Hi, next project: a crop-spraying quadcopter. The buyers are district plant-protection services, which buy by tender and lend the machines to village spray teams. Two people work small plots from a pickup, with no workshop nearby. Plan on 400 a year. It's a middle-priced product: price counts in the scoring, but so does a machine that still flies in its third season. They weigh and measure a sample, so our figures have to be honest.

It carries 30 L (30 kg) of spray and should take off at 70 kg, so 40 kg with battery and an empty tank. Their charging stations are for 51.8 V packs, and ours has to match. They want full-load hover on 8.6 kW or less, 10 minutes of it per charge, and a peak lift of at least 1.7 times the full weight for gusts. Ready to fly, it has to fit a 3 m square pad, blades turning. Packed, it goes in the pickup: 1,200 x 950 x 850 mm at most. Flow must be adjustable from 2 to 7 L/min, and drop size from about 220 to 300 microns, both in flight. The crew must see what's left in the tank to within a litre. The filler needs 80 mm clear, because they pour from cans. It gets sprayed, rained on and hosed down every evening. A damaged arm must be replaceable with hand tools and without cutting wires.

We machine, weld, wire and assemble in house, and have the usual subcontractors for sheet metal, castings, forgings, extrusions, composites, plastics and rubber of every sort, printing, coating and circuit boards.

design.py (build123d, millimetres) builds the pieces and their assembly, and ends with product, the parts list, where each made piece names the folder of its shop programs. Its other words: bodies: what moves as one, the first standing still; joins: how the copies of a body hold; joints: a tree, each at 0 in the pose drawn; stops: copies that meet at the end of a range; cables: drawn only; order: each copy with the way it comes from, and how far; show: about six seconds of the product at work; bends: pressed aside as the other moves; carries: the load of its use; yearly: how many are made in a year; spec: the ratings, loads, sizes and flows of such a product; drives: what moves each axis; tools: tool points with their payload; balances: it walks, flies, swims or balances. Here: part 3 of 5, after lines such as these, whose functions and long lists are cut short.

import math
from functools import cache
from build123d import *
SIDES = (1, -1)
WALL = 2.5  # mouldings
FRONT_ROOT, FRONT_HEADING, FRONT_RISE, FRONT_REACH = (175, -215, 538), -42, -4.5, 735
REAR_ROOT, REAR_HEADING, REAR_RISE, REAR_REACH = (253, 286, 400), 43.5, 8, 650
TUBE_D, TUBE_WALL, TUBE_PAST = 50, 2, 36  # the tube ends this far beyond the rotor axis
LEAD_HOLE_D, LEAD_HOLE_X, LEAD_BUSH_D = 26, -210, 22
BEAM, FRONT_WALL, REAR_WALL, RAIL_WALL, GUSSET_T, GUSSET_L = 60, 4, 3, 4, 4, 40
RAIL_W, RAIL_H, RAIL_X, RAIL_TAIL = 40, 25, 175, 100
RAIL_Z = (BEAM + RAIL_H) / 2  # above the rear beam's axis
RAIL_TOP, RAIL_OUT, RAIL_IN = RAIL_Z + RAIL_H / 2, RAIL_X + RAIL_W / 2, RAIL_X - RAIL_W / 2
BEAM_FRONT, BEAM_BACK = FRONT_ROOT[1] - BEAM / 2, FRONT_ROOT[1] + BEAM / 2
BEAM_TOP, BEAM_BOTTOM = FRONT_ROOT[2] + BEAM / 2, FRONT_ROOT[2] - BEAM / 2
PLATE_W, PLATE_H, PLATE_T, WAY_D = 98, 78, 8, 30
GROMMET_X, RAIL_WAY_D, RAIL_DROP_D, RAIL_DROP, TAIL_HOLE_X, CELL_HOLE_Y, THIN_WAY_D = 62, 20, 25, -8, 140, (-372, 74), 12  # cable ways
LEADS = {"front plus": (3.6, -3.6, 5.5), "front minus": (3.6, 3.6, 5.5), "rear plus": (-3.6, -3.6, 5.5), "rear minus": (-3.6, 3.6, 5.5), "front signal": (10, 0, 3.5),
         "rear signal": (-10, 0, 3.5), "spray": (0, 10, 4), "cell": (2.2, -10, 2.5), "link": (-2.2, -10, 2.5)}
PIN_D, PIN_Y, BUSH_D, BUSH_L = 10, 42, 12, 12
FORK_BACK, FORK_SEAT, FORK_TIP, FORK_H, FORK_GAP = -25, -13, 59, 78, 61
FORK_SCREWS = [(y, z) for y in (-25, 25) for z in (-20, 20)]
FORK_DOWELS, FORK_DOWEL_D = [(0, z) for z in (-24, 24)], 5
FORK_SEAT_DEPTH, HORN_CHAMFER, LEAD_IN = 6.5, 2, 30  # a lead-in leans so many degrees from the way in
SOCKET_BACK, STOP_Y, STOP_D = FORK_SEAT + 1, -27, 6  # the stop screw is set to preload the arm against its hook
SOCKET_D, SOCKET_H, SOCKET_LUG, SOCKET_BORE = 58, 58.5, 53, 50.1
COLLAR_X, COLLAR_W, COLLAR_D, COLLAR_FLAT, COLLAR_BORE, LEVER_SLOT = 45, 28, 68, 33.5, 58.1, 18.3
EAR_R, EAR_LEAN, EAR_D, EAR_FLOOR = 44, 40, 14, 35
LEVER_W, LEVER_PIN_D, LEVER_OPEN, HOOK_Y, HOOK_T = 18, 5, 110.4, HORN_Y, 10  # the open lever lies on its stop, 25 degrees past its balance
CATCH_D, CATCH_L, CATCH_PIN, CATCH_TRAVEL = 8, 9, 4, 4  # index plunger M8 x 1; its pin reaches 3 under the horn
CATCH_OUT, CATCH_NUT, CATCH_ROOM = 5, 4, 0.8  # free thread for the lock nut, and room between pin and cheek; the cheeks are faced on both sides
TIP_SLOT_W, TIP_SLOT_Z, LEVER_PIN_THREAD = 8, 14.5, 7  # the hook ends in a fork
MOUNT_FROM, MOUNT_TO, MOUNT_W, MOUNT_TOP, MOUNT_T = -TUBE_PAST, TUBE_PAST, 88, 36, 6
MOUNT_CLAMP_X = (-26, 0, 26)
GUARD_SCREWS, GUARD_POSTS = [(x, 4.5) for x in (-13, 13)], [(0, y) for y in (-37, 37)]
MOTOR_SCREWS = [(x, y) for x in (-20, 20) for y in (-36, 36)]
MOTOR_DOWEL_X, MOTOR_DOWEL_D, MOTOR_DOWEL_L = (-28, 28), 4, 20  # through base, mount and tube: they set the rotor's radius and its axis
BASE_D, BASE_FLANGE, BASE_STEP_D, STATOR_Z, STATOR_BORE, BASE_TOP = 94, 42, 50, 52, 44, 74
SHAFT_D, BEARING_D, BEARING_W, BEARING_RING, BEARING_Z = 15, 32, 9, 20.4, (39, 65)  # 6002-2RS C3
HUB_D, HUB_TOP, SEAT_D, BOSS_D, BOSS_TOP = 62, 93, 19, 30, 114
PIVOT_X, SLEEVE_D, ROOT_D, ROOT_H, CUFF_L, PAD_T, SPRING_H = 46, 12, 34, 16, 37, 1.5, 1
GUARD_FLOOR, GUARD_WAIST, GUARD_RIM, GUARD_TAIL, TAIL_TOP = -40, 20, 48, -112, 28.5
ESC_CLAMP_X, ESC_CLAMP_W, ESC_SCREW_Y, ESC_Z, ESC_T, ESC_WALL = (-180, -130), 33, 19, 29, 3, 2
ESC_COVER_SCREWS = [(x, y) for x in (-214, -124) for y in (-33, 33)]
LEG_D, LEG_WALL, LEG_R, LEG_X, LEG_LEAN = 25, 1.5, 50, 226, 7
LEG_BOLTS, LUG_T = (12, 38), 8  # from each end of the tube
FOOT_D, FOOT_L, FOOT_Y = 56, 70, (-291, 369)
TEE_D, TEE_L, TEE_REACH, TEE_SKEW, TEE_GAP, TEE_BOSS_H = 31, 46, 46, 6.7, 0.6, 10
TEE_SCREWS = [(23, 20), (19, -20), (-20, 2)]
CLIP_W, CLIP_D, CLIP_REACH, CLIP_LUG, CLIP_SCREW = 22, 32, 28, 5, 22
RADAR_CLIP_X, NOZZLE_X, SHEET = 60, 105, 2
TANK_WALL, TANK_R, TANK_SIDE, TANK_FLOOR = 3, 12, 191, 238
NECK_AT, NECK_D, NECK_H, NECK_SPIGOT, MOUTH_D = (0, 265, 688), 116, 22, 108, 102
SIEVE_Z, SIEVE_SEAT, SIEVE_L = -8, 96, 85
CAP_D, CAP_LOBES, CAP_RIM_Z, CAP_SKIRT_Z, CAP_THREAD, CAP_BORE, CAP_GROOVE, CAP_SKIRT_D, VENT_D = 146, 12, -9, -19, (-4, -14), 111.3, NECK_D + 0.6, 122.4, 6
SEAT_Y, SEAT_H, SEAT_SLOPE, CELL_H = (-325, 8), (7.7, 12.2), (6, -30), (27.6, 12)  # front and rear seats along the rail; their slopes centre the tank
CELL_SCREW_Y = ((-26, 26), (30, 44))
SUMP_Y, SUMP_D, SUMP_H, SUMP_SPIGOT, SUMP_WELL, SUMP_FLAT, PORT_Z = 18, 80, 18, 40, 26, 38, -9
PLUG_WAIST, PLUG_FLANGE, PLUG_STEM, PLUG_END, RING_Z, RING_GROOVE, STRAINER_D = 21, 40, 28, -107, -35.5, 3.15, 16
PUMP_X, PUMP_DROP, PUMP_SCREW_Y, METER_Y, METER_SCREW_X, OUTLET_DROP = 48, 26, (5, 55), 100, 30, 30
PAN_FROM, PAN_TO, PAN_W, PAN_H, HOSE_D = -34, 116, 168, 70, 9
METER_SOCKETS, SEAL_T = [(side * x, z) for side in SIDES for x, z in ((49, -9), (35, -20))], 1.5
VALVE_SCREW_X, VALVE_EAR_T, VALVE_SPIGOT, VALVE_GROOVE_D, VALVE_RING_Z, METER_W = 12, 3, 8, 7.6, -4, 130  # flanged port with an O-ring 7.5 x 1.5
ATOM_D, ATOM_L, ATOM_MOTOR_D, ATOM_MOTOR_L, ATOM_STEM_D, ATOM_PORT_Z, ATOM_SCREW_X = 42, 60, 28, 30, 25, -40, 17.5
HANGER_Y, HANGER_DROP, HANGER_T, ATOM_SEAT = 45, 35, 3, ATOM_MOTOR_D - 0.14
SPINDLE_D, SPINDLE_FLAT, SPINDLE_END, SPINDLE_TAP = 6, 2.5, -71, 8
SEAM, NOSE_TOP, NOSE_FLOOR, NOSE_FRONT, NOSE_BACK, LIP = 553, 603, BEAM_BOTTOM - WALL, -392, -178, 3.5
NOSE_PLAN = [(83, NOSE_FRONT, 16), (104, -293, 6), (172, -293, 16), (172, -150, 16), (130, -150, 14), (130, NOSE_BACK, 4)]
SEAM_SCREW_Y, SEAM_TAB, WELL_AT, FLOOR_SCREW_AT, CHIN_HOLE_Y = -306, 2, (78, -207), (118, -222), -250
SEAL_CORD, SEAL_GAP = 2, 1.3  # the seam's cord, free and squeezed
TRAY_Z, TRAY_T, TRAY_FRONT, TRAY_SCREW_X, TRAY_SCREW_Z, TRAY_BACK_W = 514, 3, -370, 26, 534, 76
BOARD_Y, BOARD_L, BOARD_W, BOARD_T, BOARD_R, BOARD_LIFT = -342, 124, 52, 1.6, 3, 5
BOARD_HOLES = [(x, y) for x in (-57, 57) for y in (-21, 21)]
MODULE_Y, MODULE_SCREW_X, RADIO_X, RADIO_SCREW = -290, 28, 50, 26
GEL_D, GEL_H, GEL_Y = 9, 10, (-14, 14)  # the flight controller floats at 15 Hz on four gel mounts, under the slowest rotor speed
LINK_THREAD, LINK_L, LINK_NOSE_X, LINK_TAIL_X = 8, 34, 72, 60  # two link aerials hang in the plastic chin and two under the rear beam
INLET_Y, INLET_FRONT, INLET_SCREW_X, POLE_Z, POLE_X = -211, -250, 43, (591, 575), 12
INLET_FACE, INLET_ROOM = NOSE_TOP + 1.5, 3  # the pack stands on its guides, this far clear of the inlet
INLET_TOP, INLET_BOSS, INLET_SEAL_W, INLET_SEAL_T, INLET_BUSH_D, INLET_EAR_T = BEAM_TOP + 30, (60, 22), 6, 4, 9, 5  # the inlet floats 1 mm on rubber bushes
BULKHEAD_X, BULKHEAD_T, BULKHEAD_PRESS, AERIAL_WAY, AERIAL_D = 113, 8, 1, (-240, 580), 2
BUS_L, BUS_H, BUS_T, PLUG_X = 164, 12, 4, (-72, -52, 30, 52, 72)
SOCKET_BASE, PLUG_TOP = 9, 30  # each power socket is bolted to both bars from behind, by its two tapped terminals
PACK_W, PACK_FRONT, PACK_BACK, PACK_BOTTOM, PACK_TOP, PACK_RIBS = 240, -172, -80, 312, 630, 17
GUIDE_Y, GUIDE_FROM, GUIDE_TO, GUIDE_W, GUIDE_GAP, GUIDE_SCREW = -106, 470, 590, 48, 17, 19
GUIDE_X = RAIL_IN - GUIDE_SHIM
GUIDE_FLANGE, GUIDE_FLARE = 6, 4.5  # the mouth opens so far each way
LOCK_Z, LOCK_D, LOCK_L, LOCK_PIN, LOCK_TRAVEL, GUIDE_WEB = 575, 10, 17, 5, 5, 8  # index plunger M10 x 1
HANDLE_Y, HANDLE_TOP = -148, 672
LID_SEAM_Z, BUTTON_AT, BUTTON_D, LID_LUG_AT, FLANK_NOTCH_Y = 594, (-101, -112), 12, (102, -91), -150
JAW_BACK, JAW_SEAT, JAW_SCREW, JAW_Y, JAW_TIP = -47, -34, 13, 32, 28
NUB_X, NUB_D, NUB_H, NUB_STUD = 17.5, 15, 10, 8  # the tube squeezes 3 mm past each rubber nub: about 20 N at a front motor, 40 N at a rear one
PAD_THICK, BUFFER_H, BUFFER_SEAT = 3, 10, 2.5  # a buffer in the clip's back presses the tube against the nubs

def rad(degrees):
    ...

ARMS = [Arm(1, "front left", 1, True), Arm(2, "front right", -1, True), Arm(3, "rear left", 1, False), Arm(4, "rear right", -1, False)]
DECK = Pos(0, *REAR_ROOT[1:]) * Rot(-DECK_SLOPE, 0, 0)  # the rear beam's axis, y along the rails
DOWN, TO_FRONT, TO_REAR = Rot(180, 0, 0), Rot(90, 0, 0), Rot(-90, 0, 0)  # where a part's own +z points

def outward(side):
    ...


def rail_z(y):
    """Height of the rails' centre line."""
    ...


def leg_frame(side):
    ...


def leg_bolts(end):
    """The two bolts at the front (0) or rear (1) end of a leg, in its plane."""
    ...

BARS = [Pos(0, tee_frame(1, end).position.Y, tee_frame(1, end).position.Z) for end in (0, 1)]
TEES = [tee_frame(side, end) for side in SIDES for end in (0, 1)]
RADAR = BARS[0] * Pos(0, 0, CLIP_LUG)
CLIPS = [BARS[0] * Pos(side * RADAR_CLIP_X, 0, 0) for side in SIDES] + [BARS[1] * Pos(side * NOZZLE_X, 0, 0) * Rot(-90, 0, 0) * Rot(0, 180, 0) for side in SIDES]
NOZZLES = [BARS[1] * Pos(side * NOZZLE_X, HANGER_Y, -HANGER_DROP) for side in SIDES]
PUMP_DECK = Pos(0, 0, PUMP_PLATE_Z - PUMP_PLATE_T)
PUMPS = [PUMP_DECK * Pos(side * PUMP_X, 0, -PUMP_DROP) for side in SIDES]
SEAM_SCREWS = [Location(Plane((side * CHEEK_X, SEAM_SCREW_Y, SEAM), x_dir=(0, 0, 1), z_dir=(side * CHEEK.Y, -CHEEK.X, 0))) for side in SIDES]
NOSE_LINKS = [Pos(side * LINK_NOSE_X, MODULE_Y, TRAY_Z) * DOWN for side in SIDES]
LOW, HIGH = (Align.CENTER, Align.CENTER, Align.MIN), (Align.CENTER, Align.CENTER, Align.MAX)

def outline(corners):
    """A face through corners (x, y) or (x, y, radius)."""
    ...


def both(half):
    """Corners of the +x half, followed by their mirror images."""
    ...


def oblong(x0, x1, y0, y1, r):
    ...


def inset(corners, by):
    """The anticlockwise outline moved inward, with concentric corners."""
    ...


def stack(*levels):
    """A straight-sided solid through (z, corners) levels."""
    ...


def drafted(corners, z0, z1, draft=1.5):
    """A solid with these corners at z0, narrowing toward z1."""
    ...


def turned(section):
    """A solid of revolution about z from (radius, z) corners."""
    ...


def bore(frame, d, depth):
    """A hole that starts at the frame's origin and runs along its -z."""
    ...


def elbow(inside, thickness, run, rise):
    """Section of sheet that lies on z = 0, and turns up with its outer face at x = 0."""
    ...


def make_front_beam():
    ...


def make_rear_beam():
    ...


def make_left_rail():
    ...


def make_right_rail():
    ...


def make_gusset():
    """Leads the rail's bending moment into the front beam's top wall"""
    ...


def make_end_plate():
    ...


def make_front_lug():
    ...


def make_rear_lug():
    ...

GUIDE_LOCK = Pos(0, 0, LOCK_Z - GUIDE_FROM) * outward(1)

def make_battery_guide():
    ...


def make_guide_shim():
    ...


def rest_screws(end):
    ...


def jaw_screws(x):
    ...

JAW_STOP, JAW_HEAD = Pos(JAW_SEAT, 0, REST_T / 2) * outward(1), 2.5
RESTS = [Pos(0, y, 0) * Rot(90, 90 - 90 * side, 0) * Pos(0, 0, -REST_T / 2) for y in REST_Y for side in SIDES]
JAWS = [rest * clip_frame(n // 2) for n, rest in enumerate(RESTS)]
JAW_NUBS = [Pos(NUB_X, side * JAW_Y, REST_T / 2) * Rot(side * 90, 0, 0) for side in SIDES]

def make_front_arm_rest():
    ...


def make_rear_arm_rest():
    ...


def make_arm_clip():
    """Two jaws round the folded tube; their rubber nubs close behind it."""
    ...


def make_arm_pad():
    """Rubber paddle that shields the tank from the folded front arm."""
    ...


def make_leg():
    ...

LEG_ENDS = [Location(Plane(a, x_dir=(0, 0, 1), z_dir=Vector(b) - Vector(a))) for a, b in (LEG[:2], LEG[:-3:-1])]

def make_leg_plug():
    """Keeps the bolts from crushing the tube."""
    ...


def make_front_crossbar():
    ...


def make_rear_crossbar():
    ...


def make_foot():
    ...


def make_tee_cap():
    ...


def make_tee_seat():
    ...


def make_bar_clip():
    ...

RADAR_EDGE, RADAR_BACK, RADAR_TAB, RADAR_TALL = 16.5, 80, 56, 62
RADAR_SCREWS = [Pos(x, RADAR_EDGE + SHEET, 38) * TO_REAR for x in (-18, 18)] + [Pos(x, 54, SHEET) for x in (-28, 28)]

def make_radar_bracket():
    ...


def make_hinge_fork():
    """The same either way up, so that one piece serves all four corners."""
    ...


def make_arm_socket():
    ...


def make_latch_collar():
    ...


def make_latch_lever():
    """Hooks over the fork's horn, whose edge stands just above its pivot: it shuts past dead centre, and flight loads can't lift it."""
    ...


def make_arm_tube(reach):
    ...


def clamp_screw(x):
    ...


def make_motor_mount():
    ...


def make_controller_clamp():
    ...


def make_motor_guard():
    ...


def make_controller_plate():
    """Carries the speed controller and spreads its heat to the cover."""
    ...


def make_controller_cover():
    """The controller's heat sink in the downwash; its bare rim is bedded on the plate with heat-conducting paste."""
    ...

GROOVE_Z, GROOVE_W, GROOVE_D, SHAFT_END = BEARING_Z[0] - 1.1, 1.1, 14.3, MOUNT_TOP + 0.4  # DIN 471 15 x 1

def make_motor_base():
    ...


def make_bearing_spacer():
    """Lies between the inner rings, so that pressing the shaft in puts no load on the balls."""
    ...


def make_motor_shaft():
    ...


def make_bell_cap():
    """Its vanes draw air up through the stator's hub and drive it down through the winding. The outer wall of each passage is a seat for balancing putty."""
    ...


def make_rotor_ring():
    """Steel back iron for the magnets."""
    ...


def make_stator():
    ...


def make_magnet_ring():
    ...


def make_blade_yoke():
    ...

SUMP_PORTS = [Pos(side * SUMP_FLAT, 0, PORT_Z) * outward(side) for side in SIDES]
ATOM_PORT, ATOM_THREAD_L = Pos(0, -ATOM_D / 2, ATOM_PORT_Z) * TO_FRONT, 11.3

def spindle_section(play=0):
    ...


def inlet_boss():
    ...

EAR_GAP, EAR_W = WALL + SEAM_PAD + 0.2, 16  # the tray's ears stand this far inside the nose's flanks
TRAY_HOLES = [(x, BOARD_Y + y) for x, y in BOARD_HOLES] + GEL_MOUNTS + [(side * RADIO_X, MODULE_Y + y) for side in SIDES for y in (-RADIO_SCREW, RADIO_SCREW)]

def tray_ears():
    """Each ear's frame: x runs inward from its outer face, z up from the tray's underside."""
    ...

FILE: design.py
def make_avionics_tray():
    with BuildPart() as tray:
        with BuildSketch(Plane.XY.offset(TRAY_Z)):
            add(outline(both([(72, TRAY_FRONT, 5), (86, SEAM_SCREW_Y + 2, 0), (86, -262, 5), (TRAY_BACK_W / 2, -256, 0), (TRAY_BACK_W / 2, BEAM_FRONT - 6, 0)])))
            with Locations((0, -263)):
                SlotOverall(40, 10, mode=Mode.SUBTRACT)  # way down for the leads
        extrude(amount=TRAY_T)
        extrude(Pos(0, BEAM_FRONT, TRAY_Z) * Rot(0, 0, -90) * (Plane.XZ * outline(elbow(TRAY_T, TRAY_T, 8, TRAY_SCREW_Z + 8 - TRAY_Z))), amount=TRAY_BACK_W / 2, both=True)
        for ear in tray_ears():
            extrude(ear * (Plane.XZ * outline(elbow(TRAY_T, TRAY_T, 20, SEAM + 7 - TRAY_Z))), amount=EAR_W / 2, both=True)
        add([bore(place * Pos(0, 0, -EAR_GAP), 3, TRAY_T) for place in SEAM_SCREWS], mode=Mode.SUBTRACT)  # M3
        add([bore(Pos(side * TRAY_SCREW_X, BEAM_FRONT, TRAY_SCREW_Z) * TO_REAR, 4.5, TRAY_T) for side in SIDES], mode=Mode.SUBTRACT)
        add([bore(Pos(x, y, TRAY_Z + TRAY_T), 3, TRAY_T) for x, y in TRAY_HOLES], mode=Mode.SUBTRACT)
        add([bore(place, LINK_THREAD, TRAY_T) for place in NOSE_LINKS], mode=Mode.SUBTRACT)  # M8 x 1
    return tray.part


def make_busbar():
    """Insulated with epoxy, but for its lands; the screws' heads are lacquered after fitting."""
    with BuildPart() as bar:
        with BuildSketch():
            RectangleRounded(BUS_L, BUS_H, 2)
            with Locations([(x, 0) for x in (-POLE_X, POLE_X, *PLUG_X)]):
                Circle(2.25, mode=Mode.SUBTRACT)
        extrude(amount=BUS_T)
    return bar.part


def make_power_board():
    with BuildPart() as board:
        with BuildSketch():
            RectangleRounded(BOARD_L, BOARD_W, BOARD_R)
            with Locations(BOARD_HOLES):
                Circle(1.6, mode=Mode.SUBTRACT)
        extrude(amount=BOARD_T)
    return board.part


# ================================================================ bought units
CONTACTS = [(-POLE_X, 8, 20), (POLE_X, 8, 20), (0, 5, 16)]  # two power blades and the data tongue: x, half width, height


def make_battery():
    plan = oblong(-PACK_W / 2, PACK_W / 2, PACK_FRONT + 5, PACK_BACK, 6)
    with BuildPart() as pack:
        with BuildSketch(Plane.XY.offset(PACK_BOTTOM)):
            add(outline(plan))
        extrude(amount=PACK_TOP - PACK_BOTTOM)
        fillet(pack.edges().group_by(Axis.Z)[-1], 5)
        chamfer(pack.edges().group_by(Axis.Z)[0], 4)
        with BuildSketch(Plane.XY.offset(LID_SEAM_Z)):
            add(outline(inset(plan, -1)))
            add(outline(inset(plan, 1)), mode=Mode.SUBTRACT)
        extrude(amount=1.5, mode=Mode.SUBTRACT)  # seam of the lid
        add(Pos(*BUTTON_AT, PACK_TOP) * turned([(BUTTON_D / 2, 0), (BUTTON_D / 2, -2), (BUTTON_D / 2 + 2, -2), (BUTTON_D / 2 + 2, 0)]), mode=Mode.SUBTRACT)  # power button
        add([Pos(side * LID_LUG_AT[0], LID_LUG_AT[1], 0) * drafted(oblong(-10, 10, -4, 4, 3), PACK_TOP, PACK_TOP + 2, 20) for side in SIDES])
        with Locations([(side * PACK_W / 2, FLANK_NOTCH_Y, PACK_BOTTOM) for side in SIDES]):
            Box(8, 15, 20, mode=Mode.SUBTRACT)  # the case's catches
        with Locations((0, PACK_FRONT, PACK_BOTTOM + 6)):
            with GridLocations(13, 0, PACK_RIBS, 1):
                Box(5, 6, 270, align=(Align.CENTER, Align.MIN, Align.MIN))  # cooling ribs
        tongue, strike, half = PACK_W / 2 + 10, GUIDE_X - LOCK_L - 0.5, (GUIDE_GAP - 1) / 2
        levels = [(PACK_BOTTOM + 4, tongue - 5, half - 4), (PACK_BOTTOM + 24, tongue, half), (LOCK_Z - 28, tongue, half), (LOCK_Z - 8, strike, half), (GUIDE_TO, strike, half)]
        add(stack(*[(z, oblong(-x, x, GUIDE_Y - y, GUIDE_Y + y, 0)) for z, x, y in levels]))  # tapered tongues, with ramps that push the lock's pin back
        with Locations((0, GUIDE_Y, GUIDE_TO)):
            Box(2 * strike, GUIDE_GAP + 2 * GUIDE_FLANGE + 2, 16, align=LOW)  # shoulders
        add([bore(Pos(side * (GUIDE_X - LOCK_L), GUIDE_Y, LOCK_Z) * outward(side), LOCK_PIN + 1, LOCK_TRAVEL + 2) for side in SIDES], mode=Mode.SUBTRACT)
        head = INLET_FACE + INLET_ROOM
        add(stack((head, oblong(-104, 104, -229, -150, 8)), (PACK_TOP + 1, oblong(-100, 100, -227, -150, 8)), (PACK_TOP + 6, oblong(-84, 84, -220, -158, 6))))  # plug head
        add(drafted(oblong(-52, 52, -220, -158, 4), PACK_TOP + 6, PACK_TOP + 8, 50))  # raised field
        for x, y, high in CONTACTS:
            slot = [(z, oblong(x - 1.5 - by, x + 1.5 + by, INLET_Y - y - 0.5 - by, INLET_Y + y + 0.5 + by, 0)) for z, by in ((head, 1.5), (head + 3, 0), (NOSE_TOP + high + INLET_ROOM, 0))]
            add(stack(*slot), mode=Mode.SUBTRACT)
        with BuildSketch(Plane.XZ.offset(-HANDLE_Y)):
            add(outline([(-112, PACK_TOP - 2), (-88, PACK_TOP - 2), (-60, HANDLE_TOP - 14, 10), (60, HANDLE_TOP - 14, 10), (88, PACK_TOP - 2), (112, PACK_TOP - 2), (68, HANDLE_TOP, 16), (-68, HANDLE_TOP, 16)]))
        extrude(amount=13, both=True)
    return pack.part


def make_battery_inlet():
    with BuildPart() as inlet:
        extrude(Pos(0, 0, BEAM_TOP) * outline(oblong(-36, 36, INLET_Y - 18, INLET_Y + 18, 2)), amount=INLET_TOP - BEAM_TOP)
        extrude(Pos(0, 0, BEAM_TOP) * outline(oblong(-24, 24, INLET_FRONT, INLET_Y, 2)), amount=INLET_TOP - BEAM_TOP)
        extrude(Pos(0, 0, BEAM_TOP) * outline(oblong(-51, 51, INLET_Y - 8, INLET_Y + 8, 4)), amount=INLET_EAR_T)
        extrude(Pos(0, 0, BEAM_TOP) * outline(inlet_boss()), amount=INLET_FACE - BEAM_TOP)
        for x, y, high in CONTACTS:
            add(stack(*[(NOSE_TOP + z, oblong(x - 1.5 + by, x + 1.5 - by, INLET_Y - y + 2 * by, INLET_Y + y - 2 * by, 0)) for z, by in ((0, 0), (high - 4, 0), (high, 1))]))
        add([bore(Pos(side * INLET_SCREW_X, INLET_Y, BEAM_TOP + INLET_EAR_T), INLET_BUSH_D, INLET_EAR_T) for side in SIDES], mode=Mode.SUBTRACT)
        add([bore(place, 4, 11) for place in POLES], mode=Mode.SUBTRACT)
    return inlet.part


POLES = [Pos(side * POLE_X, INLET_FRONT, z) * TO_FRONT for z in POLE_Z for side in SIDES]
PLUGS = [Pos(x, INLET_FRONT - BUS_T, sum(POLE_Z) / 2) * TO_FRONT for x in PLUG_X]
KEYED = [(-6, -14, 2), (6, -14, 2), (6, 10), (2, 14), (-2, 14), (-6, 10)]
TERMINALS, TERMINAL_L = [Pos(0, z - sum(POLE_Z) / 2, 0) * DOWN for z in POLE_Z], 7.5


def make_power_socket():
    with BuildPart() as socket:
        extrude(outline(inset(KEYED, -1)), amount=SOCKET_BASE + 9)
        extrude(Pos(0, 0, SOCKET_BASE) * outline(inset(KEYED, 0.5)), amount=9, mode=Mode.SUBTRACT)
        add([bore(place, 4, TERMINAL_L) for place in TERMINALS], mode=Mode.SUBTRACT)  # M4
    return socket.part


def make_power_plug():
    with BuildPart() as plug:
        extrude(Pos(0, 0, SOCKET_BASE) * outline(inset(KEYED, 0.47)), amount=9)
        extrude(Pos(0, 0, PLUG_TOP) * outline(inset(KEYED, -1)), amount=SOCKET_BASE + 9 - PLUG_TOP)
    return plug.part


FEED_FUSE, FEED_FUSE_L = PLUGS[2] * Pos(0, 4, PLUG_TOP), 13


def make_feed_fuse():
    with BuildPart() as fuse:
        Cylinder(2.2, FEED_FUSE_L, align=LOW)
        fillet(fuse.edges().group_by(Axis.Z)[-1], 0.8)
    return fuse.part


PHASE_PLUG, PHASE_PLUG_L, PHASE_PITCH = Pos(-116, 0, 10) * Location(Plane.YZ), 16, 6.5
PHASE_KEY = [(-11, -4.5, 2), (11, -4.5, 2), (11, 2), (8.5, 4.5), (-11, 4.5, 2)]


def make_speed_controller():
    """Potted all over: supply and signal leads are moulded in, and the phases leave by a sealed plug, so no live metal meets the spray."""
    with BuildPart() as unit:
        extrude(outline(oblong(-194, -116, -24.5, 24.5, 2)), amount=4)  # heat spreader
        extrude(outline(oblong(-173, -137, -24.5, 24.5, 4)), amount=22)  # potting over the capacitors
        extrude(outline(oblong(-193, -116, -13.5, 13.5, 2)), amount=26)
        extrude(PHASE_PLUG * outline(PHASE_KEY), amount=-12, mode=Mode.SUBTRACT)
        add([bore(Pos(x, side * ESC_SCREW_Y, 4), 4.5, 4) for x in ESC_CLAMP_X for side in SIDES], mode=Mode.SUBTRACT)
    return unit.part


def make_phase_plug():
    with BuildPart() as plug:
        extrude(outline(inset(PHASE_KEY, -0.03)), amount=-11.5)
        extrude(outline(inset(PHASE_KEY, -1.5)), amount=PHASE_PLUG_L)
    return plug.part


def make_antenna():
    with BuildPart() as antenna:
        add(turned([(0, -12), (6, -12), (6, 0), (22, 0), (21, 14, 2), (17.5, 15), (16.5, 52, 3), (6, 52), (6, 51), (0, 51)]))
    return antenna.part


def make_camera():
    with BuildPart() as camera:
        with BuildSketch():
            SlotOverall(100, 38)
        extrude(amount=14)
        fillet(camera.edges().group_by(Axis.Z)[-1], 3)
        with Locations((-27, 0, 14), (27, 0, 14)):
            Cylinder(15, 3, align=LOW)
        with Locations((-27, 0, 17), (27, 0, 17)):
            Cylinder(10, 2, align=HIGH, mode=Mode.SUBTRACT)
        with Locations((-27, 0, 11), (27, 0, 11)):
            Sphere(6)  # lenses
        with Locations((12, -7, 14)):
            Cylinder(5, 4.5, align=LOW)  # lamp
        Cylinder(6, 12, align=HIGH)
    return camera.part


def make_link_aerial():
    """A quarter-wave stub; the metal that it is screwed into is its ground plane, and its coax snaps into the stud."""
    with BuildPart() as aerial:
        with BuildSketch():
            RegularPolygon(5, 6, major_radius=False)
        extrude(amount=4)
        add(turned([(0, -5), (LINK_THREAD / 2, -5), (LINK_THREAD / 2, 1), (4.8, 1), (4, LINK_L, 2), (0, LINK_L)]))
    return aerial.part


def make_gel_mount():
    with BuildPart() as mount:
        add(turned([(0, -4), (1.5, -4), (1.5, 0), (GEL_D / 2, 0), (GEL_D / 2, 1), (GEL_D / 2 - 1.5, GEL_H / 2, 5), (GEL_D / 2, GEL_H - 1), (GEL_D / 2, GEL_H), (0, GEL_H)]))
        add(bore(Pos(0, 0, GEL_H), 3, 4), mode=Mode.SUBTRACT)  # M3
    return mount.part


def make_module(length, width, height, screws, rows=(0,)):
    """A cased electronics module with a pair of mounting ears in each row."""
    with BuildPart() as module:
        extrude(outline(oblong(-length / 2, length / 2, -width / 2, width / 2, 3)), amount=height)
        chamfer(module.edges().group_by(Axis.Z)[-1], 1.5)
        with BuildSketch():
            with Locations([(0, y) for y in rows]):
                SlotCenterToCenter(2 * screws, 8)
            with Locations([(side * screws, y) for side in SIDES for y in rows]):
                Circle(1.7, mode=Mode.SUBTRACT)
        extrude(amount=2)
    return module.part


def make_front_radar():
    with BuildPart() as radar:
        extrude(Pos(0, 0, 9) * outline(oblong(-31, 31, RADAR_EDGE - 15, RADAR_EDGE, 0)), amount=56)
        fillet(radar.edges().filter_by(Axis.Y), 5)
        chamfer(radar.edges().group_by(Axis.Y)[0], 2)
        add([bore(place * Pos(0, 0, -SHEET), 4, 9) for place in RADAR_SCREWS[:2]], mode=Mode.SUBTRACT)
    return radar.part


def make_ground_radar():
    with BuildPart() as radar:
        add(drafted(oblong(-48, 48, 20, RADAR_BACK, 8), 0, -36, 5))
        add([bore(place * Pos(0, 0, -SHEET), 4, 9) for place in RADAR_SCREWS[2:]], mode=Mode.SUBTRACT)
    return radar.part


def make_load_cell():
    with BuildPart() as cell:
        with BuildSketch():
            SlotCenterToCenter(2 * CELL_SCREW_Y[0][1], 16, rotation=90)
            with Locations([(0, y) for y in CELL_SCREW_Y[0]]):
                Circle(2.25, mode=Mode.SUBTRACT)
        extrude(amount=4)
        Box(34, 40, CELL_H[0], align=LOW)
        with Locations((0, -7, CELL_H[0] / 2 + 1), (0, 7, CELL_H[0] / 2 + 1)):
            Cylinder(8, 40, rotation=(0, 90, 0), mode=Mode.SUBTRACT)
    return cell.part


BEAM_CELL = (-12, 23, 50)  # free end, root and fixed end, from the seat

def make_beam_cell():
    tip, root, tail = BEAM_CELL
    with BuildPart() as cell:
        extrude(Plane.YZ * outline([(tip, 1), (root, 1), (root, 0), (tail, 0), (tail, CELL_H[1]), (tip, CELL_H[1])]), amount=12, both=True)
        with Locations([(0, y, CELL_H[1] / 2 + 0.5) for y in (14, 19)]):
            Cylinder(3, 30, rotation=(0, 90, 0), mode=Mode.SUBTRACT)
        add([bore(Pos(0, y, CELL_H[1]), 4.5, CELL_H[1]) for y in CELL_SCREW_Y[1]], mode=Mode.SUBTRACT)
    return cell.part


def barb(d, length):
    return turned([(d / 2 - 1.2, 0), (d / 2, 0), (d / 2, length - 6), (d / 2 + 0.6, length - 6), (d / 2 - 0.3, length), (d / 2 - 1.2, length)])


def make_pump():
    with BuildPart() as pump:
        add(TO_REAR * turned([(0, -24), (24, -24, 3), (24, 0), (21, 0), (21, 68, 3), (0, 68)]))
        with Locations((0, -12, -OUTLET_DROP)):
            Cylinder(8, 22, rotation=(90, 0, 0))
        with Locations((0, sum(PUMP_SCREW_Y) / 2, PUMP_DROP)):
            Box(20, 64, 9, align=HIGH)
        add([Pos(0, -24, 0) * TO_FRONT * barb(7, 18), Pos(0, -1, -OUTLET_DROP) * TO_REAR * barb(7, 18)])
        add(TO_REAR * turned([(0, -25), (2.3, -25), (2.3, -19), (19, -19), (19, -5), (3.05, -5), (3.05, 8), (10.5, 8), (10.5, 52), (0, 52)]), mode=Mode.SUBTRACT)
        add([bore(Pos(0, -12, -15), 4.6, OUTLET_DROP - 13), bore(Pos(0, 0, -OUTLET_DROP) * TO_REAR, 4.6, 14)], mode=Mode.SUBTRACT)
        add([bore(Pos(0, y, PUMP_DROP), 4, 9) for y in PUMP_SCREW_Y], mode=Mode.SUBTRACT)
    return pump.part


def make_impeller():
    with BuildPart() as impeller:
        add(TO_REAR * turned([(0, -8), (18, -8), (18, -5.2), (3, -5.2), (3, 8.2), (10, 8.2), (10, 51.8), (0, 51.8)]))
        with BuildSketch(Plane.XZ.offset(8)):
            with PolarLocations(11, 6):
                Rectangle(13, 1.5, rotation=25)
        extrude(amount=9)
    return impeller.part


def make_flowmeter():
    drop = PUMP_DROP + OUTLET_DROP
    with BuildPart() as meter:
        extrude(outline(oblong(-METER_W / 2, METER_W / 2, -10, 10, 1)), amount=-drop - 8)
        for side in SIDES:
            add(Pos(side * PUMP_X, 10, -drop) * TO_REAR * barb(7, 18))
            add([bore(Pos(side * PUMP_X, 11, -drop) * TO_REAR, 4.6, 22), bore(Pos(side * METER_SCREW_X, 0, 0), 4, 9)], mode=Mode.SUBTRACT)
        add([port * turned([(0, 0), (5.5, 0), (5, -1), (5, -VALVE_SPIGOT - 1), (0, -VALVE_SPIGOT - 1)]) for port in METER_PORTS], mode=Mode.SUBTRACT)
        add([bore(place, 3, 7) for place in VALVE_SCREWS], mode=Mode.SUBTRACT)  # M3 inserts
        add([bore(socket, 8, 7) for socket in SPRAY_SOCKETS], mode=Mode.SUBTRACT)
    return meter.part


SPRAY_SOCKETS, SPRAY_PLUG_L = [Pos(x, 10, z) * TO_REAR for x, z in METER_SOCKETS], 22


def make_spray_plug():
    with BuildPart() as plug:
        add(turned([(0, -6), (4, -6), (4, 0), (5, 0), (5, 8), (4.5, 8), (4.5, 15), (3, SPRAY_PLUG_L), (0, SPRAY_PLUG_L)]))
    return plug.part


METER_PORTS = [Pos(side * PUMP_X, -10, -PUMP_DROP - OUTLET_DROP) * TO_FRONT for side in SIDES]
VALVE_SCREWS = [port * Pos(side * VALVE_SCREW_X, 0, 0) for port in METER_PORTS for side in SIDES]


def barb_tips(k):
    """The six barbs of one side, from the sump to the atomiser: each frame is at the tip, its z along the hose."""
    pump, meter, drop = PUMPS[k], PUMP_DECK * Pos(0, METER_Y, 0), Pos(0, 0, -OUTLET_DROP)
    return [Pos(0, SUMP_Y, TANK_FLOOR) * SUMP_PORTS[k] * Pos(0, 0, SEAL_T + 25), pump * Pos(0, -42, 0) * TO_FRONT, pump * drop * Pos(0, 17, 0) * TO_REAR,
            meter * METER_PORTS[k] * Pos(0, 0, 36), pump * drop * Pos(0, METER_Y + 28, 0) * TO_REAR, NOZZLES[k] * ATOM_PORT * Pos(0, 0, 25)]


def make_valve():
    """Its spigot seals in the flowmeter's plain port; two screws hold it there with the coil upright."""
    with BuildPart() as valve:
        Box(15, 16, 20, align=LOW)
        with BuildSketch():
            SlotCenterToCenter(2 * VALVE_SCREW_X, 8)
            with Locations((-VALVE_SCREW_X, 0), (VALVE_SCREW_X, 0)):
                Circle(1.7, mode=Mode.SUBTRACT)
        extrude(amount=VALVE_EAR_T)
        groove = [(4.96, VALVE_RING_Z - 1.05), (VALVE_GROOVE_D / 2, VALVE_RING_Z - 1.05), (VALVE_GROOVE_D / 2, VALVE_RING_Z + 1.05), (4.96, VALVE_RING_Z + 1.05)]
        add(turned([(0, -VALVE_SPIGOT), (4.5, -VALVE_SPIGOT), (4.96, 0.8 - VALVE_SPIGOT), *groove, (4.96, 0), (0, 0)]))
        add(Pos(0, 0, 20) * barb(7, 16))
        add(Pos(0, 8, 10) * TO_REAR * turned([(0, 0), (7.5, 0), (7.5, 26, 1), (0, 26)]))  # coil
        Cylinder(2.3, 50, mode=Mode.SUBTRACT)
    return valve.part


def make_atomiser_motor():
    with BuildPart() as motor:
        Cylinder(ATOM_MOTOR_D / 2, ATOM_MOTOR_L, align=HIGH)
        add(turned([(0, -3), (7.2, -3), (7.2, -24), (SPINDLE_D / 2 + 0.05, -24), (SPINDLE_D / 2 + 0.05, -ATOM_MOTOR_L), (0, -ATOM_MOTOR_L)]), mode=Mode.SUBTRACT)
    return motor.part


SPINDLE_TIP = Pos(0, 0, SPINDLE_END) * DOWN


def make_atomiser_spindle():
    with BuildPart() as spindle:
        add(turned([(0, -3.1), (7, -3.1), (7, -23.9), (SPINDLE_D / 2, -23.9), (SPINDLE_D / 2, -ATOM_L), (0, -ATOM_L)]))
        extrude(Pos(0, 0, SPINDLE_END) * spindle_section(), amount=-ATOM_L - SPINDLE_END)
        add(bore(SPINDLE_TIP, 3, SPINDLE_TAP), mode=Mode.SUBTRACT)  # M3
    return spindle.part


def make_strainer():
    spigot = STRAINER_D / 2
    with BuildPart() as strainer:
        add(turned([(spigot - 0.3, -4), (spigot + 0.1, -3), (spigot + 0.1, TANK_WALL), (12, TANK_WALL), (12, 6), (11, 45, 4), (0, 45), (0, 44), (10, 44, 3), (11, 6), (spigot - 1.2, 4.5), (spigot - 1.2, -4)]))
        with Locations((0, 0, 23)):
            with PolarLocations(11, 6):
                Box(6, 7.5, 32, mode=Mode.SUBTRACT)  # windows for the mesh
    return strainer.part


def make_filler_sieve():
    top, bottom = SIEVE_SEAT / 2 - 0.6, SIEVE_SEAT / 2 - 7
    with BuildPart() as sieve:
        add(turned([(MOUTH_D / 2 - 0.5, 2), (MOUTH_D / 2 - 0.5, 0), (top, 0), (bottom, -SIEVE_L, 4), (0, -SIEVE_L), (0, 1.2 - SIEVE_L), (bottom - 1.2, 1.2 - SIEVE_L, 3), (top - 1.1, 2)]))
        with Locations((0, 0, -SIEVE_L / 2 - 4)):
            with PolarLocations(top - 4, 8):
                Box(16, 24, SIEVE_L - 24, mode=Mode.SUBTRACT)  # windows for the mesh
    return sieve.part


# ================================================================ standard parts
def make_hose_tail(thread, length, flats, d):
    with BuildPart() as tail:
        with BuildSketch():
            RegularPolygon(flats / 2, 6, major_radius=False)
        extrude(amount=5)
        Cylinder(thread / 2, length, align=HIGH)
        add(Pos(0, 0, 5) * barb(d, 20))
        Cylinder(d / 2 - 1.2, 2 * length + 12, mode=Mode.SUBTRACT)
    return tail.part


CAP_HEADS = {3: (5.5, 2.5), 4: (7, 3), 5: (8.5, 4), 6: (10, 5)}
BUTTON_HEADS = {3: (5.7, 1.65, 2), 4: (7.6, 2.2, 2.5), 5: (9.5, 2.75, 3), 8: (14, 4.4, 5)}


def hex_socket(flats, top, depth):
    return Solid.extrude(Pos(0, 0, top) * outline([(flats / math.sqrt(3) * math.cos(k * math.pi / 3), flats / math.sqrt(3) * math.sin(k * math.pi / 3)) for k in range(6)]), (0, 0, -depth))


@cache
def make_cap_screw(d, length):
    """ISO 4762"""
    head, key = CAP_HEADS[d]
    with BuildPart() as screw:
        add(turned([(0, -length), (d / 2, -length), (d / 2, 0), (head / 2, 0), (head / 2, 0.9 * d), (head / 2 - 0.1 * d, d), (0, d)]))
        add(hex_socket(key, d, 0.55 * d), mode=Mode.SUBTRACT)
    return screw.part


@cache
def make_button_screw(d, length):
    """ISO 7380"""
    head, high, key = BUTTON_HEADS[d]
    with BuildPart() as screw:
        add(turned([(0, -length), (d / 2, -length), (d / 2, 0), (head / 2, 0), (head / 2, 0.2 * high), (0.33 * head, high, 0.4 * high), (0, high)]))
        add(hex_socket(key, high, 0.6 * high), mode=Mode.SUBTRACT)
    return screw.part


def make_countersunk_screw(d, length):
    """ISO 10642"""
    with BuildPart() as screw:
        add(turned([(0, -length), (d / 2, -length), (d / 2, -0.62 * d), (1.12 * d, 0), (0, 0)]))
        add(hex_socket(0.6 * d, 0, 0.45 * d), mode=Mode.SUBTRACT)
    return screw.part


def make_tapping_screw(d, length):
    with BuildPart() as screw:
        add(turned([(0, -length), (0.1 * d, -length), (d / 2, 0.8 * d - length), (d / 2, 0), (0.94 * d, 0), (0.94 * d, 0.48 * d), (0.62 * d, 0.83 * d), (0, 0.83 * d)]))
        with Locations((0, 0, 0.83 * d)):
            Box(d, 0.2 * d, 0.8 * d, mode=Mode.SUBTRACT)
            Box(0.2 * d, d, 0.8 * d, mode=Mode.SUBTRACT)
    return screw.part


def make_hinge_pin():
    """ISO 7379 shoulder screw, 10 x 80, M8"""
    with BuildPart() as pin:
        add(turned([(0, -13), (4, -13), (4, 0), (PIN_D / 2 - 0.02, 0), (PIN_D / 2 - 0.02, 80), (8, 80), (8, 86), (7, 87), (0, 87)]))
        add(hex_socket(5, 87, 4), mode=Mode.SUBTRACT)
    return pin.part


def make_nut(d, flats, high, collar=0):
    with BuildPart() as nut:
        with BuildSketch():
            RegularPolygon(flats / 2, 6, major_radius=False)
        extrude(amount=high)
        if collar:
            Cylinder(0.46 * flats, high + collar, align=LOW)
        Cylinder(d / 2, 4 * high, mode=Mode.SUBTRACT)
    return nut.part


def make_ring(inside, outside, high):
    """A washer, spacer or bearing ring."""
    with BuildPart() as ring:
        Cylinder(outside / 2, high, align=LOW)
        Cylinder(inside / 2, high, align=LOW, mode=Mode.SUBTRACT)
    return ring.part


def make_insert(d, length):
    """Heat-set insert."""
    with BuildPart() as insert:
        add(turned([(d / 2, -length), (d / 2 + 0.5, -length), (d / 2 + 0.5, 0), (d / 2, 0)]))
    return insert.part


def make_hinge_bush():
    with BuildPart() as bush:
        add(turned([(PIN_D / 2 + 0.01, 1 - BUSH_L), (BUSH_D / 2 - 0.2, 1 - BUSH_L), (BUSH_D / 2 + 0.025, 1.6 - BUSH_L), (BUSH_D / 2 + 0.025, 0), (9, 0), (9, 1), (PIN_D / 2 + 0.01, 1)]))
    return bush.part


def make_circlip():
    with BuildPart() as clip:
        with BuildSketch():
            with Locations((0, 0.45)):
                Circle(GROOVE_D / 2 + 1.75)
            with Locations((-3.3, -8), (3.3, -8)):
                Circle(1.9)
            Circle(GROOVE_D / 2, mode=Mode.SUBTRACT)
            Rectangle(3.3, 12, align=(Align.CENTER, Align.MAX), mode=Mode.SUBTRACT)
        extrude(amount=1)
    return clip.part


def make_lever_pin():
    """Shoulder screw, 5 x 28, M4"""
    shank, top = LEVER_PIN_D / 2 - 0.015, COLLAR_W + 3
    with BuildPart() as pin:
        add(turned([(0, -LEVER_PIN_THREAD), (2, -LEVER_PIN_THREAD), (2, 0), (shank, 0), (shank, COLLAR_W), (4.5, COLLAR_W), (4.5, top - 0.5), (4, top), (0, top)]))
        add(hex_socket(3, top, 2), mode=Mode.SUBTRACT)
    return pin.part


def make_set_screw(d, length):
    """ISO 4026"""
    with BuildPart() as screw:
        add(turned([(0, -length), (0.4 * d, -length), (d / 2, 0.1 * d - length), (d / 2, 0), (0, 0)]))
        add(hex_socket(d / 2, 0, 0.6 * d), mode=Mode.SUBTRACT)
    return screw.part


def make_disc_spring():
    """DIN 2093 C 25 x 12.2 x 0.7, 1.6 high when free; it presses with 570 N."""
    with BuildPart() as spring:
        add(turned([(12.5, -0.2), (12.5, 0.5), (6.1, SPRING_H), (6.1, SPRING_H - 0.7)]))
    return spring.part


def make_lock_body():
    with BuildPart() as body:
        with BuildSketch():
            RegularPolygon(6.5, 6, major_radius=False)
        extrude(amount=6)
        Cylinder(LOCK_D / 2, LOCK_L, align=HIGH)
        Cylinder(LOCK_PIN / 2 + 0.03, 4 * LOCK_L, mode=Mode.SUBTRACT)
    return body.part


def make_lock_pin():
    tip = -LOCK_L - LOCK_TRAVEL
    with BuildPart() as pin:
        add(turned([(0, tip), (LOCK_PIN / 2 - 0.4, tip), (LOCK_PIN / 2, tip + 0.4), (LOCK_PIN / 2, 6.3), (6.5, 6.3), (6.5, 13, 4), (10.5, 17, 2), (10.5, 26.3, 6), (0, 26.3)]))
    return pin.part


def make_buffer(high):
    with BuildPart() as buffer:
        add(turned([(2.15, 0), (8, 0), (7, high, 1), (4.1, high), (4.1, BUFFER_SEAT), (2.15, BUFFER_SEAT)]))
    return buffer.part


def make_jaw_nub():
    with BuildPart() as nub:
        add(turned([(0, -NUB_STUD), (2, -NUB_STUD), (2, 0), (NUB_D / 2, 0), (NUB_D / 2, NUB_H, 1.5), (0, NUB_H)]))
    return nub.part


def make_dowel(d, length):
    """ISO 2338"""
    with BuildPart() as dowel:
        Cylinder(d / 2, length, align=LOW)
        chamfer(dowel.edges().filter_by(GeomType.CIRCLE), 0.1 * d)
    return dowel.part


def make_o_ring(inside, cord):
    with BuildPart() as ring:
        Torus((inside + cord) / 2, cord / 2)
    return ring.part


def make_inlet_bush():
    with BuildPart() as bush:
        add(turned([(2.1, 0), (INLET_BUSH_D / 2 + 0.1, 0), (INLET_BUSH_D / 2 + 0.1, INLET_EAR_T), (6, INLET_EAR_T), (6, INLET_EAR_T + 1.5), (2.1, INLET_EAR_T + 1.5)]))
    return bush.part


def make_seam_seal():
    """Square sponge cord, glued into the upper shell's rebate; the lip sinks a third into it."""
    with BuildPart() as seal:
        with BuildSketch(Plane.XY.offset(SEAM + LIP + SEAL_GAP - SEAL_CORD)):
            add(outline(inset(both(NOSE_PLAN), WALL / 2 + 0.1)))
            add(outline(inset(both(NOSE_PLAN), WALL / 2 + 0.1 + SEAL_CORD)), mode=Mode.SUBTRACT)
            with Locations((0, BEAM_FRONT)):
                Rectangle(2 * BULKHEAD_X, -NOSE_FRONT, align=(Align.CENTER, Align.MAX), mode=Mode.INTERSECT)
        extrude(amount=SEAL_CORD)
    return seal.part


def make_beam_seal():
    with BuildPart() as tape:
        Box(2 * (BULKHEAD_X + BULKHEAD_T), 6, 10, align=(Align.CENTER, Align.MIN, Align.MAX))
    return tape.part


def make_breather():
    """Duckbill valve. In the cap it lets air in and no spray out; in the chin it lets condensate out and no spray in."""
    with BuildPart() as valve:
        add(turned([(1.5, 1), (5, 1, 0.5), (5, 0), (VENT_D / 2, 0), (VENT_D / 2, -WALL), (VENT_D / 2 + 0.6, -WALL), (2.4, -5), (1, -10), (0.2, -10), (1.5, -5)]))
    return valve.part


def make_hose_clip():
    with BuildPart() as clip:
        with BuildSketch():
            Circle(HOSE_D / 2 + 0.5)
            with Locations((HOSE_D / 2 + 1, 0)):
                RectangleRounded(3, 5, 1)  # the crimped ear
            Circle(3.49, mode=Mode.SUBTRACT)
        extrude(amount=3.5, both=True)
    return clip.part


def make_cable_bush(hole, inside, length, panel):
    """Slit snap bushing, with its barb behind the panel."""
    with BuildPart() as bush:
        add(turned([(inside / 2, 0.8, 0.7), (inside / 2, -length, 0.5), (hole / 2 - 0.5, -length), (hole / 2 - 0.5, -panel - 2), (hole / 2 + 0.4, -panel), (hole / 2, -panel), (hole / 2, 0),
                    (hole / 2 + 1.5, 0), (hole / 2 + 1.5, 0.8)]))
        Box(hole, 3, 3 * length, align=(Align.MAX, Align.CENTER, Align.CENTER), mode=Mode.SUBTRACT)
    return bush.part


def make_edge_ring(outside, length):
    """Lines a bore where leads bend over its edge."""
    with BuildPart() as ring:
        add(turned([(outside / 2 - 2, 0, 1.5), (outside / 2 - 2, -length, 1.5), (outside / 2 - 0.05, -length), (outside / 2 - 0.05, 0)]))
    return ring.part


def make_catch_body():
    """Turned until its hexagon's flat is level and the pin's bevel is down; the lock nut keeps it so."""
    with BuildPart() as body:
        with BuildSketch(Plane.XY.offset(CATCH_OUT)):
            RegularPolygon(5, 6, major_radius=False)
        extrude(amount=3)
        with Locations((0, 0, CATCH_OUT)):
            Cylinder(CATCH_D / 2, CATCH_OUT + CATCH_L, align=HIGH)
        Cylinder(CATCH_PIN / 2 + 0.03, 4 * CATCH_L, mode=Mode.SUBTRACT)
    return body.part


def make_catch_pin():
    """Bevelled below, so that it snaps under the horn; square above, so that only a pull on its knob frees the lever."""
    tip, knob = -CATCH_L - CATCH_TRAVEL, CATCH_OUT + 3.3
    with BuildPart() as pin:
        add(turned([(0, tip), (CATCH_PIN / 2, tip), (CATCH_PIN / 2, knob), (4.5, knob), (4.5, knob + 2.7, 1.5), (7, knob + 4.7, 1), (7, knob + 8.7, 2), (0, knob + 8.7)]))
        split(bisect_by=Plane((0, CATCH_PIN / 2 - 0.4, tip), z_dir=(0, math.sin(rad(LEAD_IN)), math.cos(rad(LEAD_IN)))))
    return pin.part


def make_grommet(hole, inside, panel):
    lip = hole / 2 + (hole - inside) / 4
    with BuildPart() as grommet:
        add(turned([(inside / 2, 2.2, 1), (inside / 2, -panel - 2.2, 1), (lip, -panel - 2.2, 1), (lip, -panel), (hole / 2, -panel), (hole / 2, 0), (hole / 2 + 3, 0), (hole / 2 + 3, 2.2, 1)]))
    return grommet.part


def make_beam_grommet():
    """Seals the avionics bay from the wet inside of the frame: its membrane is pierced for each lead, and grips it."""
    with BuildPart() as grommet:
        add(make_grommet(WAY_D, WAY_D - 4, FRONT_WALL))
        Cylinder(WAY_D / 2 - 1, FRONT_WALL, align=HIGH)
        add([bore(Pos(x, y, 0), d, FRONT_WALL) for x, y, d in LEADS.values()], mode=Mode.SUBTRACT)
    return grommet.part


def make_chin_grommet():
    with BuildPart() as grommet:
        add(make_grommet(20, 15, WALL))
        Cylinder(8, WALL, align=HIGH)
        with Locations((-2.5, 0), (2.5, 0)):
            Cylinder(1.5, 4 * WALL, mode=Mode.SUBTRACT)
    return grommet.part


def make_rail_plug():
    """Drawn as fitted; its ribs stand 0.5 proud when free"""
    with BuildPart() as plug:
        Box(RAIL_W, RAIL_H, 4, align=LOW)
        chamfer(plug.edges().group_by(Axis.Z)[-1], 1.5)
        Box(RAIL_W - 2 * RAIL_WALL + 0.08, RAIL_H - 2 * RAIL_WALL + 0.08, 12, align=HIGH)
        Box(RAIL_W - 12, RAIL_H - 12, 12, align=HIGH, mode=Mode.SUBTRACT)
    return plug.part


# ================================================================ assembly
if __name__ == "__main__":
    HERE = Location()
    RAILS = [DECK * Pos(side * RAIL_X, 0, RAIL_Z) for side in SIDES]
    LEGS = [(side, leg_frame(side)) for side in SIDES]
    BLADES = [place for arm in ARMS for place in arm.blades]
    SUMP_AT = Pos(0, SUMP_Y, TANK_FLOOR)
    TRAY = Pos(0, 0, TRAY_Z + TRAY_T)
    BUFFERS = [jaw * JAW_STOP * Pos(0, 0, PAD_THICK * (n < 2)) for n, jaw in enumerate(JAWS)]
    METER = PUMP_DECK * Pos(0, METER_Y, 0)
    LOCK = Pos(GUIDE_X, GUIDE_Y, GUIDE_FROM) * GUIDE_LOCK
    RADIOS = [TRAY * Pos(side * RADIO_X, MODULE_Y, 0) * Rot(0, 0, 90) for side in SIDES]

    def copies(places, piece):
        return [place * piece for place in places]

    def each(frame, *places):
        """These places on each arm's frame of that name."""
        return [getattr(arm, frame) * place for arm in ARMS for place in places or [HERE]]

    def flank(side, x, y, z):
        return Pos(side * x, y, z) * outward(side)

    REST_SCREWS = [rest * place for n, rest in enumerate(RESTS) for place in rest_screws(n // 2)]
    assembly = Compound(children=[
        Pos(0, *FRONT_ROOT[1:]) * make_front_beam(),  # Front beam-1
        DECK * make_rear_beam(),  # Rear beam-1
        RAILS[0] * make_left_rail(),  # Left rail-1
        RAILS[1] * make_right_rail(),  # Right rail-1
        *copies([Pos(side * x - GUSSET_T / 2, BEAM_BACK, BEAM_TOP) * Location(Plane.YZ) for side in SIDES for x in (RAIL_IN + GUSSET_T / 2, RAIL_OUT - GUSSET_T / 2)], make_gusset()),  # Gusset
        *copies(each("root", Location(Plane.YZ)), make_end_plate()),  # End plate
        *copies([leg * Pos(0, 0, -side * (LEG_D + LUG_T) / 2 - LUG_T / 2) for side, leg in LEGS], make_front_lug()),  # Front lug
        *copies([leg * Pos(0, 0, -side * (LEG_D + LUG_T) / 2 - LUG_T / 2) for side, leg in LEGS], make_rear_lug()),  # Rear lug
        *copies([rail * Pos(0, RAIL_TAIL, 0) * TO_REAR for rail in RAILS], make_rail_plug()),  # Rail plug
        *copies([Pos(side * RAIL_X, BEAM_BACK, rail_z(BEAM_BACK)) * TO_REAR for side in SIDES], make_edge_ring(RAIL_WAY_D, FRONT_WALL)),  # Beam liner
        *copies([DECK * Pos(side * RAIL_X, RAIL_DROP, BEAM / 2 + RAIL_WALL) for side in SIDES], make_edge_ring(RAIL_DROP_D, RAIL_WALL + REAR_WALL)),  # Rail liner
        *copies([Pos(side * GROMMET_X, BEAM_FRONT, FRONT_ROOT[2]) * TO_FRONT for side in SIDES], make_beam_grommet()),  # Beam grommet
        *copies([DECK * Pos(side * TAIL_HOLE_X, 0, -BEAM / 2) * DOWN for side in SIDES], make_grommet(THIN_WAY_D, 8, REAR_WALL)),  # Tail grommet
        *copies([rail * Pos(0, y, RAIL_H / 2) for y in CELL_HOLE_Y for rail in RAILS], make_grommet(THIN_WAY_D, 8, RAIL_WALL)),  # Rail grommet
        *copies([Pos(side * GUIDE_X, GUIDE_Y, rail_z(GUIDE_Y)) * Rot(0, 0, 90 - 90 * side) * Location(Plane.YZ) for side in SIDES], make_guide_shim()),  # Guide shim
        *copies([Pos(side * GUIDE_X, GUIDE_Y, GUIDE_FROM) * Rot(0, 0, 90 - 90 * side) for side in SIDES], make_battery_guide()),  # Battery guide
        *copies([flank(-side, 3 - GUIDE_X, GUIDE_Y + y, rail_z(GUIDE_Y)) for side in SIDES for y in (-GUIDE_SCREW, GUIDE_SCREW)], make_button_screw(4, 12)),  # Guide screw
        *copies(RESTS[:2], make_front_arm_rest()),  # Front arm rest
        *copies(RESTS[2:], make_rear_arm_rest()),  # Rear arm rest
        *copies(REST_SCREWS, make_ring(4.3, 9, 0.8)),  # Rest washer
        *copies([place * Pos(0, 0, 0.8) for place in REST_SCREWS[:4]], make_cap_screw(4, 20)),  # Rest screw
        *copies([place * Pos(0, 0, 0.8) for place in REST_SCREWS[4:]], make_cap_screw(4, 25)),  # Rear rest screw
        *copies(JAWS, make_arm_clip()),  # Arm clip
        *copies([jaw * place for jaw in JAWS for place in jaw_screws(JAW_SEAT - JAW_HEAD)], make_button_screw(4, 20)),  # Jaw screw
        *copies([jaw * place for jaw in JAWS for place in JAW_NUBS], make_jaw_nub()),  # Jaw nub
        *copies([jaw * JAW_STOP * Pos(0, 0, PAD_THICK / 2) * Rot(0, 90 - 90 * side, 0) * Pos(0, 0, -PAD_THICK / 2) for side, jaw in zip(SIDES, JAWS)], make_arm_pad()),  # Arm pad
        *copies(BUFFERS[:2], make_buffer(BUFFER_H - PAD_THICK)),  # Pad buffer
        *copies([place * Pos(0, 0, BUFFER_SEAT) for place in BUFFERS[:2]], make_button_screw(4, 12)),  # Pad screw
        *copies(BUFFERS[2:], make_buffer(BUFFER_H)),  # Arm buffer
        *copies([place * Pos(0, 0, BUFFER_SEAT) for place in BUFFERS[2:]], make_button_screw(4, 12)),  # Buffer screw
        # landing gear
        *copies([leg for side, leg in LEGS], make_leg()),  # Leg
        *copies([leg * end for side, leg in LEGS for end in LEG_ENDS], make_leg_plug()),  # Leg plug
        *copies([leg * Pos(y, 0, 0) * outward(1) for side, leg in LEGS for y in FOOT_Y], make_foot()),  # Foot
        *copies([leg * Pos(*at, side * LEG_D / 2) * Rot(90 - 90 * side, 0, 0) for side, leg in LEGS for at in leg_bolts(0) + leg_bolts(1)], make_button_screw(5, 40)),  # Leg bolt
        *copies([leg * Pos(*at, -side * (LEG_D / 2 + LUG_T)) * Rot(90 + 90 * side, 0, 0) for side, leg in LEGS for at in leg_bolts(0) + leg_bolts(1)], make_nut(5, 8, 4.7, 1.5)),  # Leg nut
        BARS[0] * make_front_crossbar(),  # Front crossbar-1
        BARS[1] * make_rear_crossbar(),  # Rear crossbar-1
        *copies(TEES, make_tee_cap()),  # Tee cap
        *copies(TEES, make_tee_seat()),  # Tee seat
        *copies([tee * Pos(x, y, TEE_BOSS_H) for tee in TEES for x, y in TEE_SCREWS], make_tapping_screw(3.5, 19)),  # Tee screw
        *copies(CLIPS, make_bar_clip()),  # Bar clip
        *copies([clip * Pos(0, CLIP_SCREW, CLIP_LUG + SHEET) for clip in CLIPS[:2]], make_button_screw(4, 12)),  # Clip screw
        *copies([clip * Pos(0, CLIP_SCREW, CLIP_LUG + HANGER_T) for clip in CLIPS[2:]], make_button_screw(4, 16)),  # Atomiser screw
        RADAR * make_radar_bracket(),  # Radar bracket-1
        RADAR * make_front_radar(),  # Obstacle radar-1
        RADAR * make_ground_radar(),  # Terrain radar-1
        *copies([RADAR * place for place in RADAR_SCREWS], make_button_screw(4, 8)),  # Radar screw
        # fold hinges
        *copies(each("root", *[Pos(0, y, z) * outward(1) for y, z in FORK_DOWELS]), make_dowel(FORK_DOWEL_D, 2 * PLATE_T)),  # Fork dowel
        *copies(each("fork"), make_hinge_fork()),  # Hinge fork
        *copies(each("hinge", *[Pos(FORK_SEAT - FORK_SEAT_DEPTH, y, z) * outward(1) for y, z in FORK_SCREWS]), make_cap_screw(6, 14)),  # Fork screw
        *copies(each("fork", Pos(SOCKET_BACK, STOP_Y, 0) * outward(1)), make_set_screw(STOP_D, 12)),  # Stop screw
        *copies(each("hinge", Pos(FORK_SEAT, 0, 0) * outward(1)), make_edge_ring(WAY_D, 12)),  # Fork liner
        *copies(each("hinge", Pos(SOCKET_BACK, 0, 0) * outward(-1)), make_edge_ring(TUBE_D - 2 * TUBE_WALL, 12)),  # Tube liner
        *copies(each("pin", Pos(0, 0, -FORK_H / 2)), make_hinge_pin()),  # Hinge pin
        *copies(each("pin", Pos(0, 0, FORK_H / 2)), make_ring(10.5, 20, 2)),  # Pin washer
        *copies(each("pin", Pos(0, 0, -FORK_H / 2) * DOWN), make_nut(8, 13, 6.8, 2.4)),  # Pin nut
        *copies(each("fork"), make_arm_socket()),  # Arm socket
        *copies(each("pin", Pos(0, 0, SOCKET_H / 2), DOWN * Pos(0, 0, SOCKET_H / 2)), make_hinge_bush()),  # Hinge bush
        *copies(each("latch", Rot(-EAR_LEAN, 0, 0)), make_latch_collar()),  # Latch collar
        *copies(each("latch", DOWN * Pos(0, 0, COLLAR_FLAT)), make_button_screw(4, 10)),  # Collar screw
        *copies(each("pivot", outward(1)), make_lever_pin()),  # Lever pin
        *copies(each("pivot", outward(-1)), make_nut(4, 7, 3.2, 1.8)),  # Lever nut
        *copies(each("latch"), make_latch_lever()),  # Latch lever
        *copies(each("catch"), make_catch_body()),  # Safety catch
        *copies(each("catch"), make_catch_pin()),  # Catch pin
        *copies(each("catch"), make_nut(CATCH_D, 13, CATCH_NUT)),  # Catch nut
        *copies(each("hinge")[:2], make_arm_tube(FRONT_REACH)),  # Front arm tube
        *copies(each("hinge")[2:], make_arm_tube(REAR_REACH)),  # Rear arm tube
        # motor ends
        *copies(each("motor"), make_motor_mount()),  # Motor mount
        *copies(each("motor", *[Pos(x, 0, BASE_FLANGE - MOTOR_DOWEL_L) for x in MOTOR_DOWEL_X]), make_dowel(MOTOR_DOWEL_D, MOTOR_DOWEL_L)),  # Motor dowel
        *copies(each("motor", *[Pos(x, 0, 0) for x in ESC_CLAMP_X]), make_controller_clamp()),  # Controller clamp
        *copies(each("motor", *map(clamp_screw, MOUNT_CLAMP_X + ESC_CLAMP_X)), make_cap_screw(4, 16)),  # Clamp screw
        *copies(each("motor", Pos(0, 0, ESC_Z)), make_controller_plate()),  # Controller plate
        *copies(each("motor", Pos(LEAD_HOLE_X, 0, ESC_Z + ESC_T)), make_cable_bush(LEAD_BUSH_D, 19, 11, ESC_T)),  # Lead bush
        *copies(each("motor", Pos(0, 0, ESC_Z + ESC_T)), make_speed_controller()),  # Speed controller
        *copies(each("motor", Pos(0, 0, ESC_Z + ESC_T) * PHASE_PLUG), make_phase_plug()),  # Phase plug
        *copies(each("motor", *[Pos(x, side * ESC_SCREW_Y, ESC_Z + ESC_T + 4) for x in ESC_CLAMP_X for side in SIDES]), make_button_screw(4, 16)),  # Controller screw
        *copies(each("motor"), make_controller_cover()),  # Controller cover
        *copies(each("motor", *[Pos(x, y, ESC_Z + ESC_T + ESC_WALL) for x, y in ESC_COVER_SCREWS]), make_button_screw(3, 5)),  # Cover screw
        *copies(each("motor"), make_motor_guard()),  # Motor guard
        *copies(each("motor", *[Pos(x, y, GUARD_FLOOR) * DOWN for x, y in GUARD_SCREWS]), make_button_screw(3, 10)),  # Guard screw

        *copies(each("motor", *[Pos(x, y, MOUNT_TOP - MOUNT_T - WALL) * DOWN for x, y in GUARD_POSTS]), make_button_screw(3, 8)),  # Post screw
        # motors
        *copies(each("motor"), make_motor_base()),  # Motor base
        *copies(each("motor", *[Pos(x, y, MOUNT_TOP - MOUNT_T) * DOWN for x, y in MOTOR_SCREWS]), make_cap_screw(5, 12)),  # Motor screw
        *copies(each("motor"), make_stator()),  # Stator
        *copies(each("motor", *[Pos(0, 0, z) for z in BEARING_Z]), make_ring(BEARING_RING + 0.2, BEARING_D, BEARING_W)),  # Bearing outer ring
        *copies(each("rotor", *[Pos(0, 0, z) for z in BEARING_Z]), make_ring(SHAFT_D, BEARING_RING, BEARING_W)),  # Bearing inner ring
        *copies(each("rotor", Pos(0, 0, BEARING_Z[0] + BEARING_W)), make_bearing_spacer()),  # Bearing spacer
        *copies(each("rotor"), make_motor_shaft()),  # Motor shaft
        *copies(each("rotor", Pos(0, 0, BEARING_Z[0] - 1)), make_circlip()),  # Circlip
        *copies(each("rotor"), make_bell_cap()),  # Bell cap
        *copies(each("rotor"), make_rotor_ring()),  # Rotor ring
        *copies(each("rotor"), make_magnet_ring()),  # Magnet ring
        # rotors
        *copies(each("rotor", Pos(0, 0, HUB_TOP)), make_blade_yoke()),  # Blade yoke
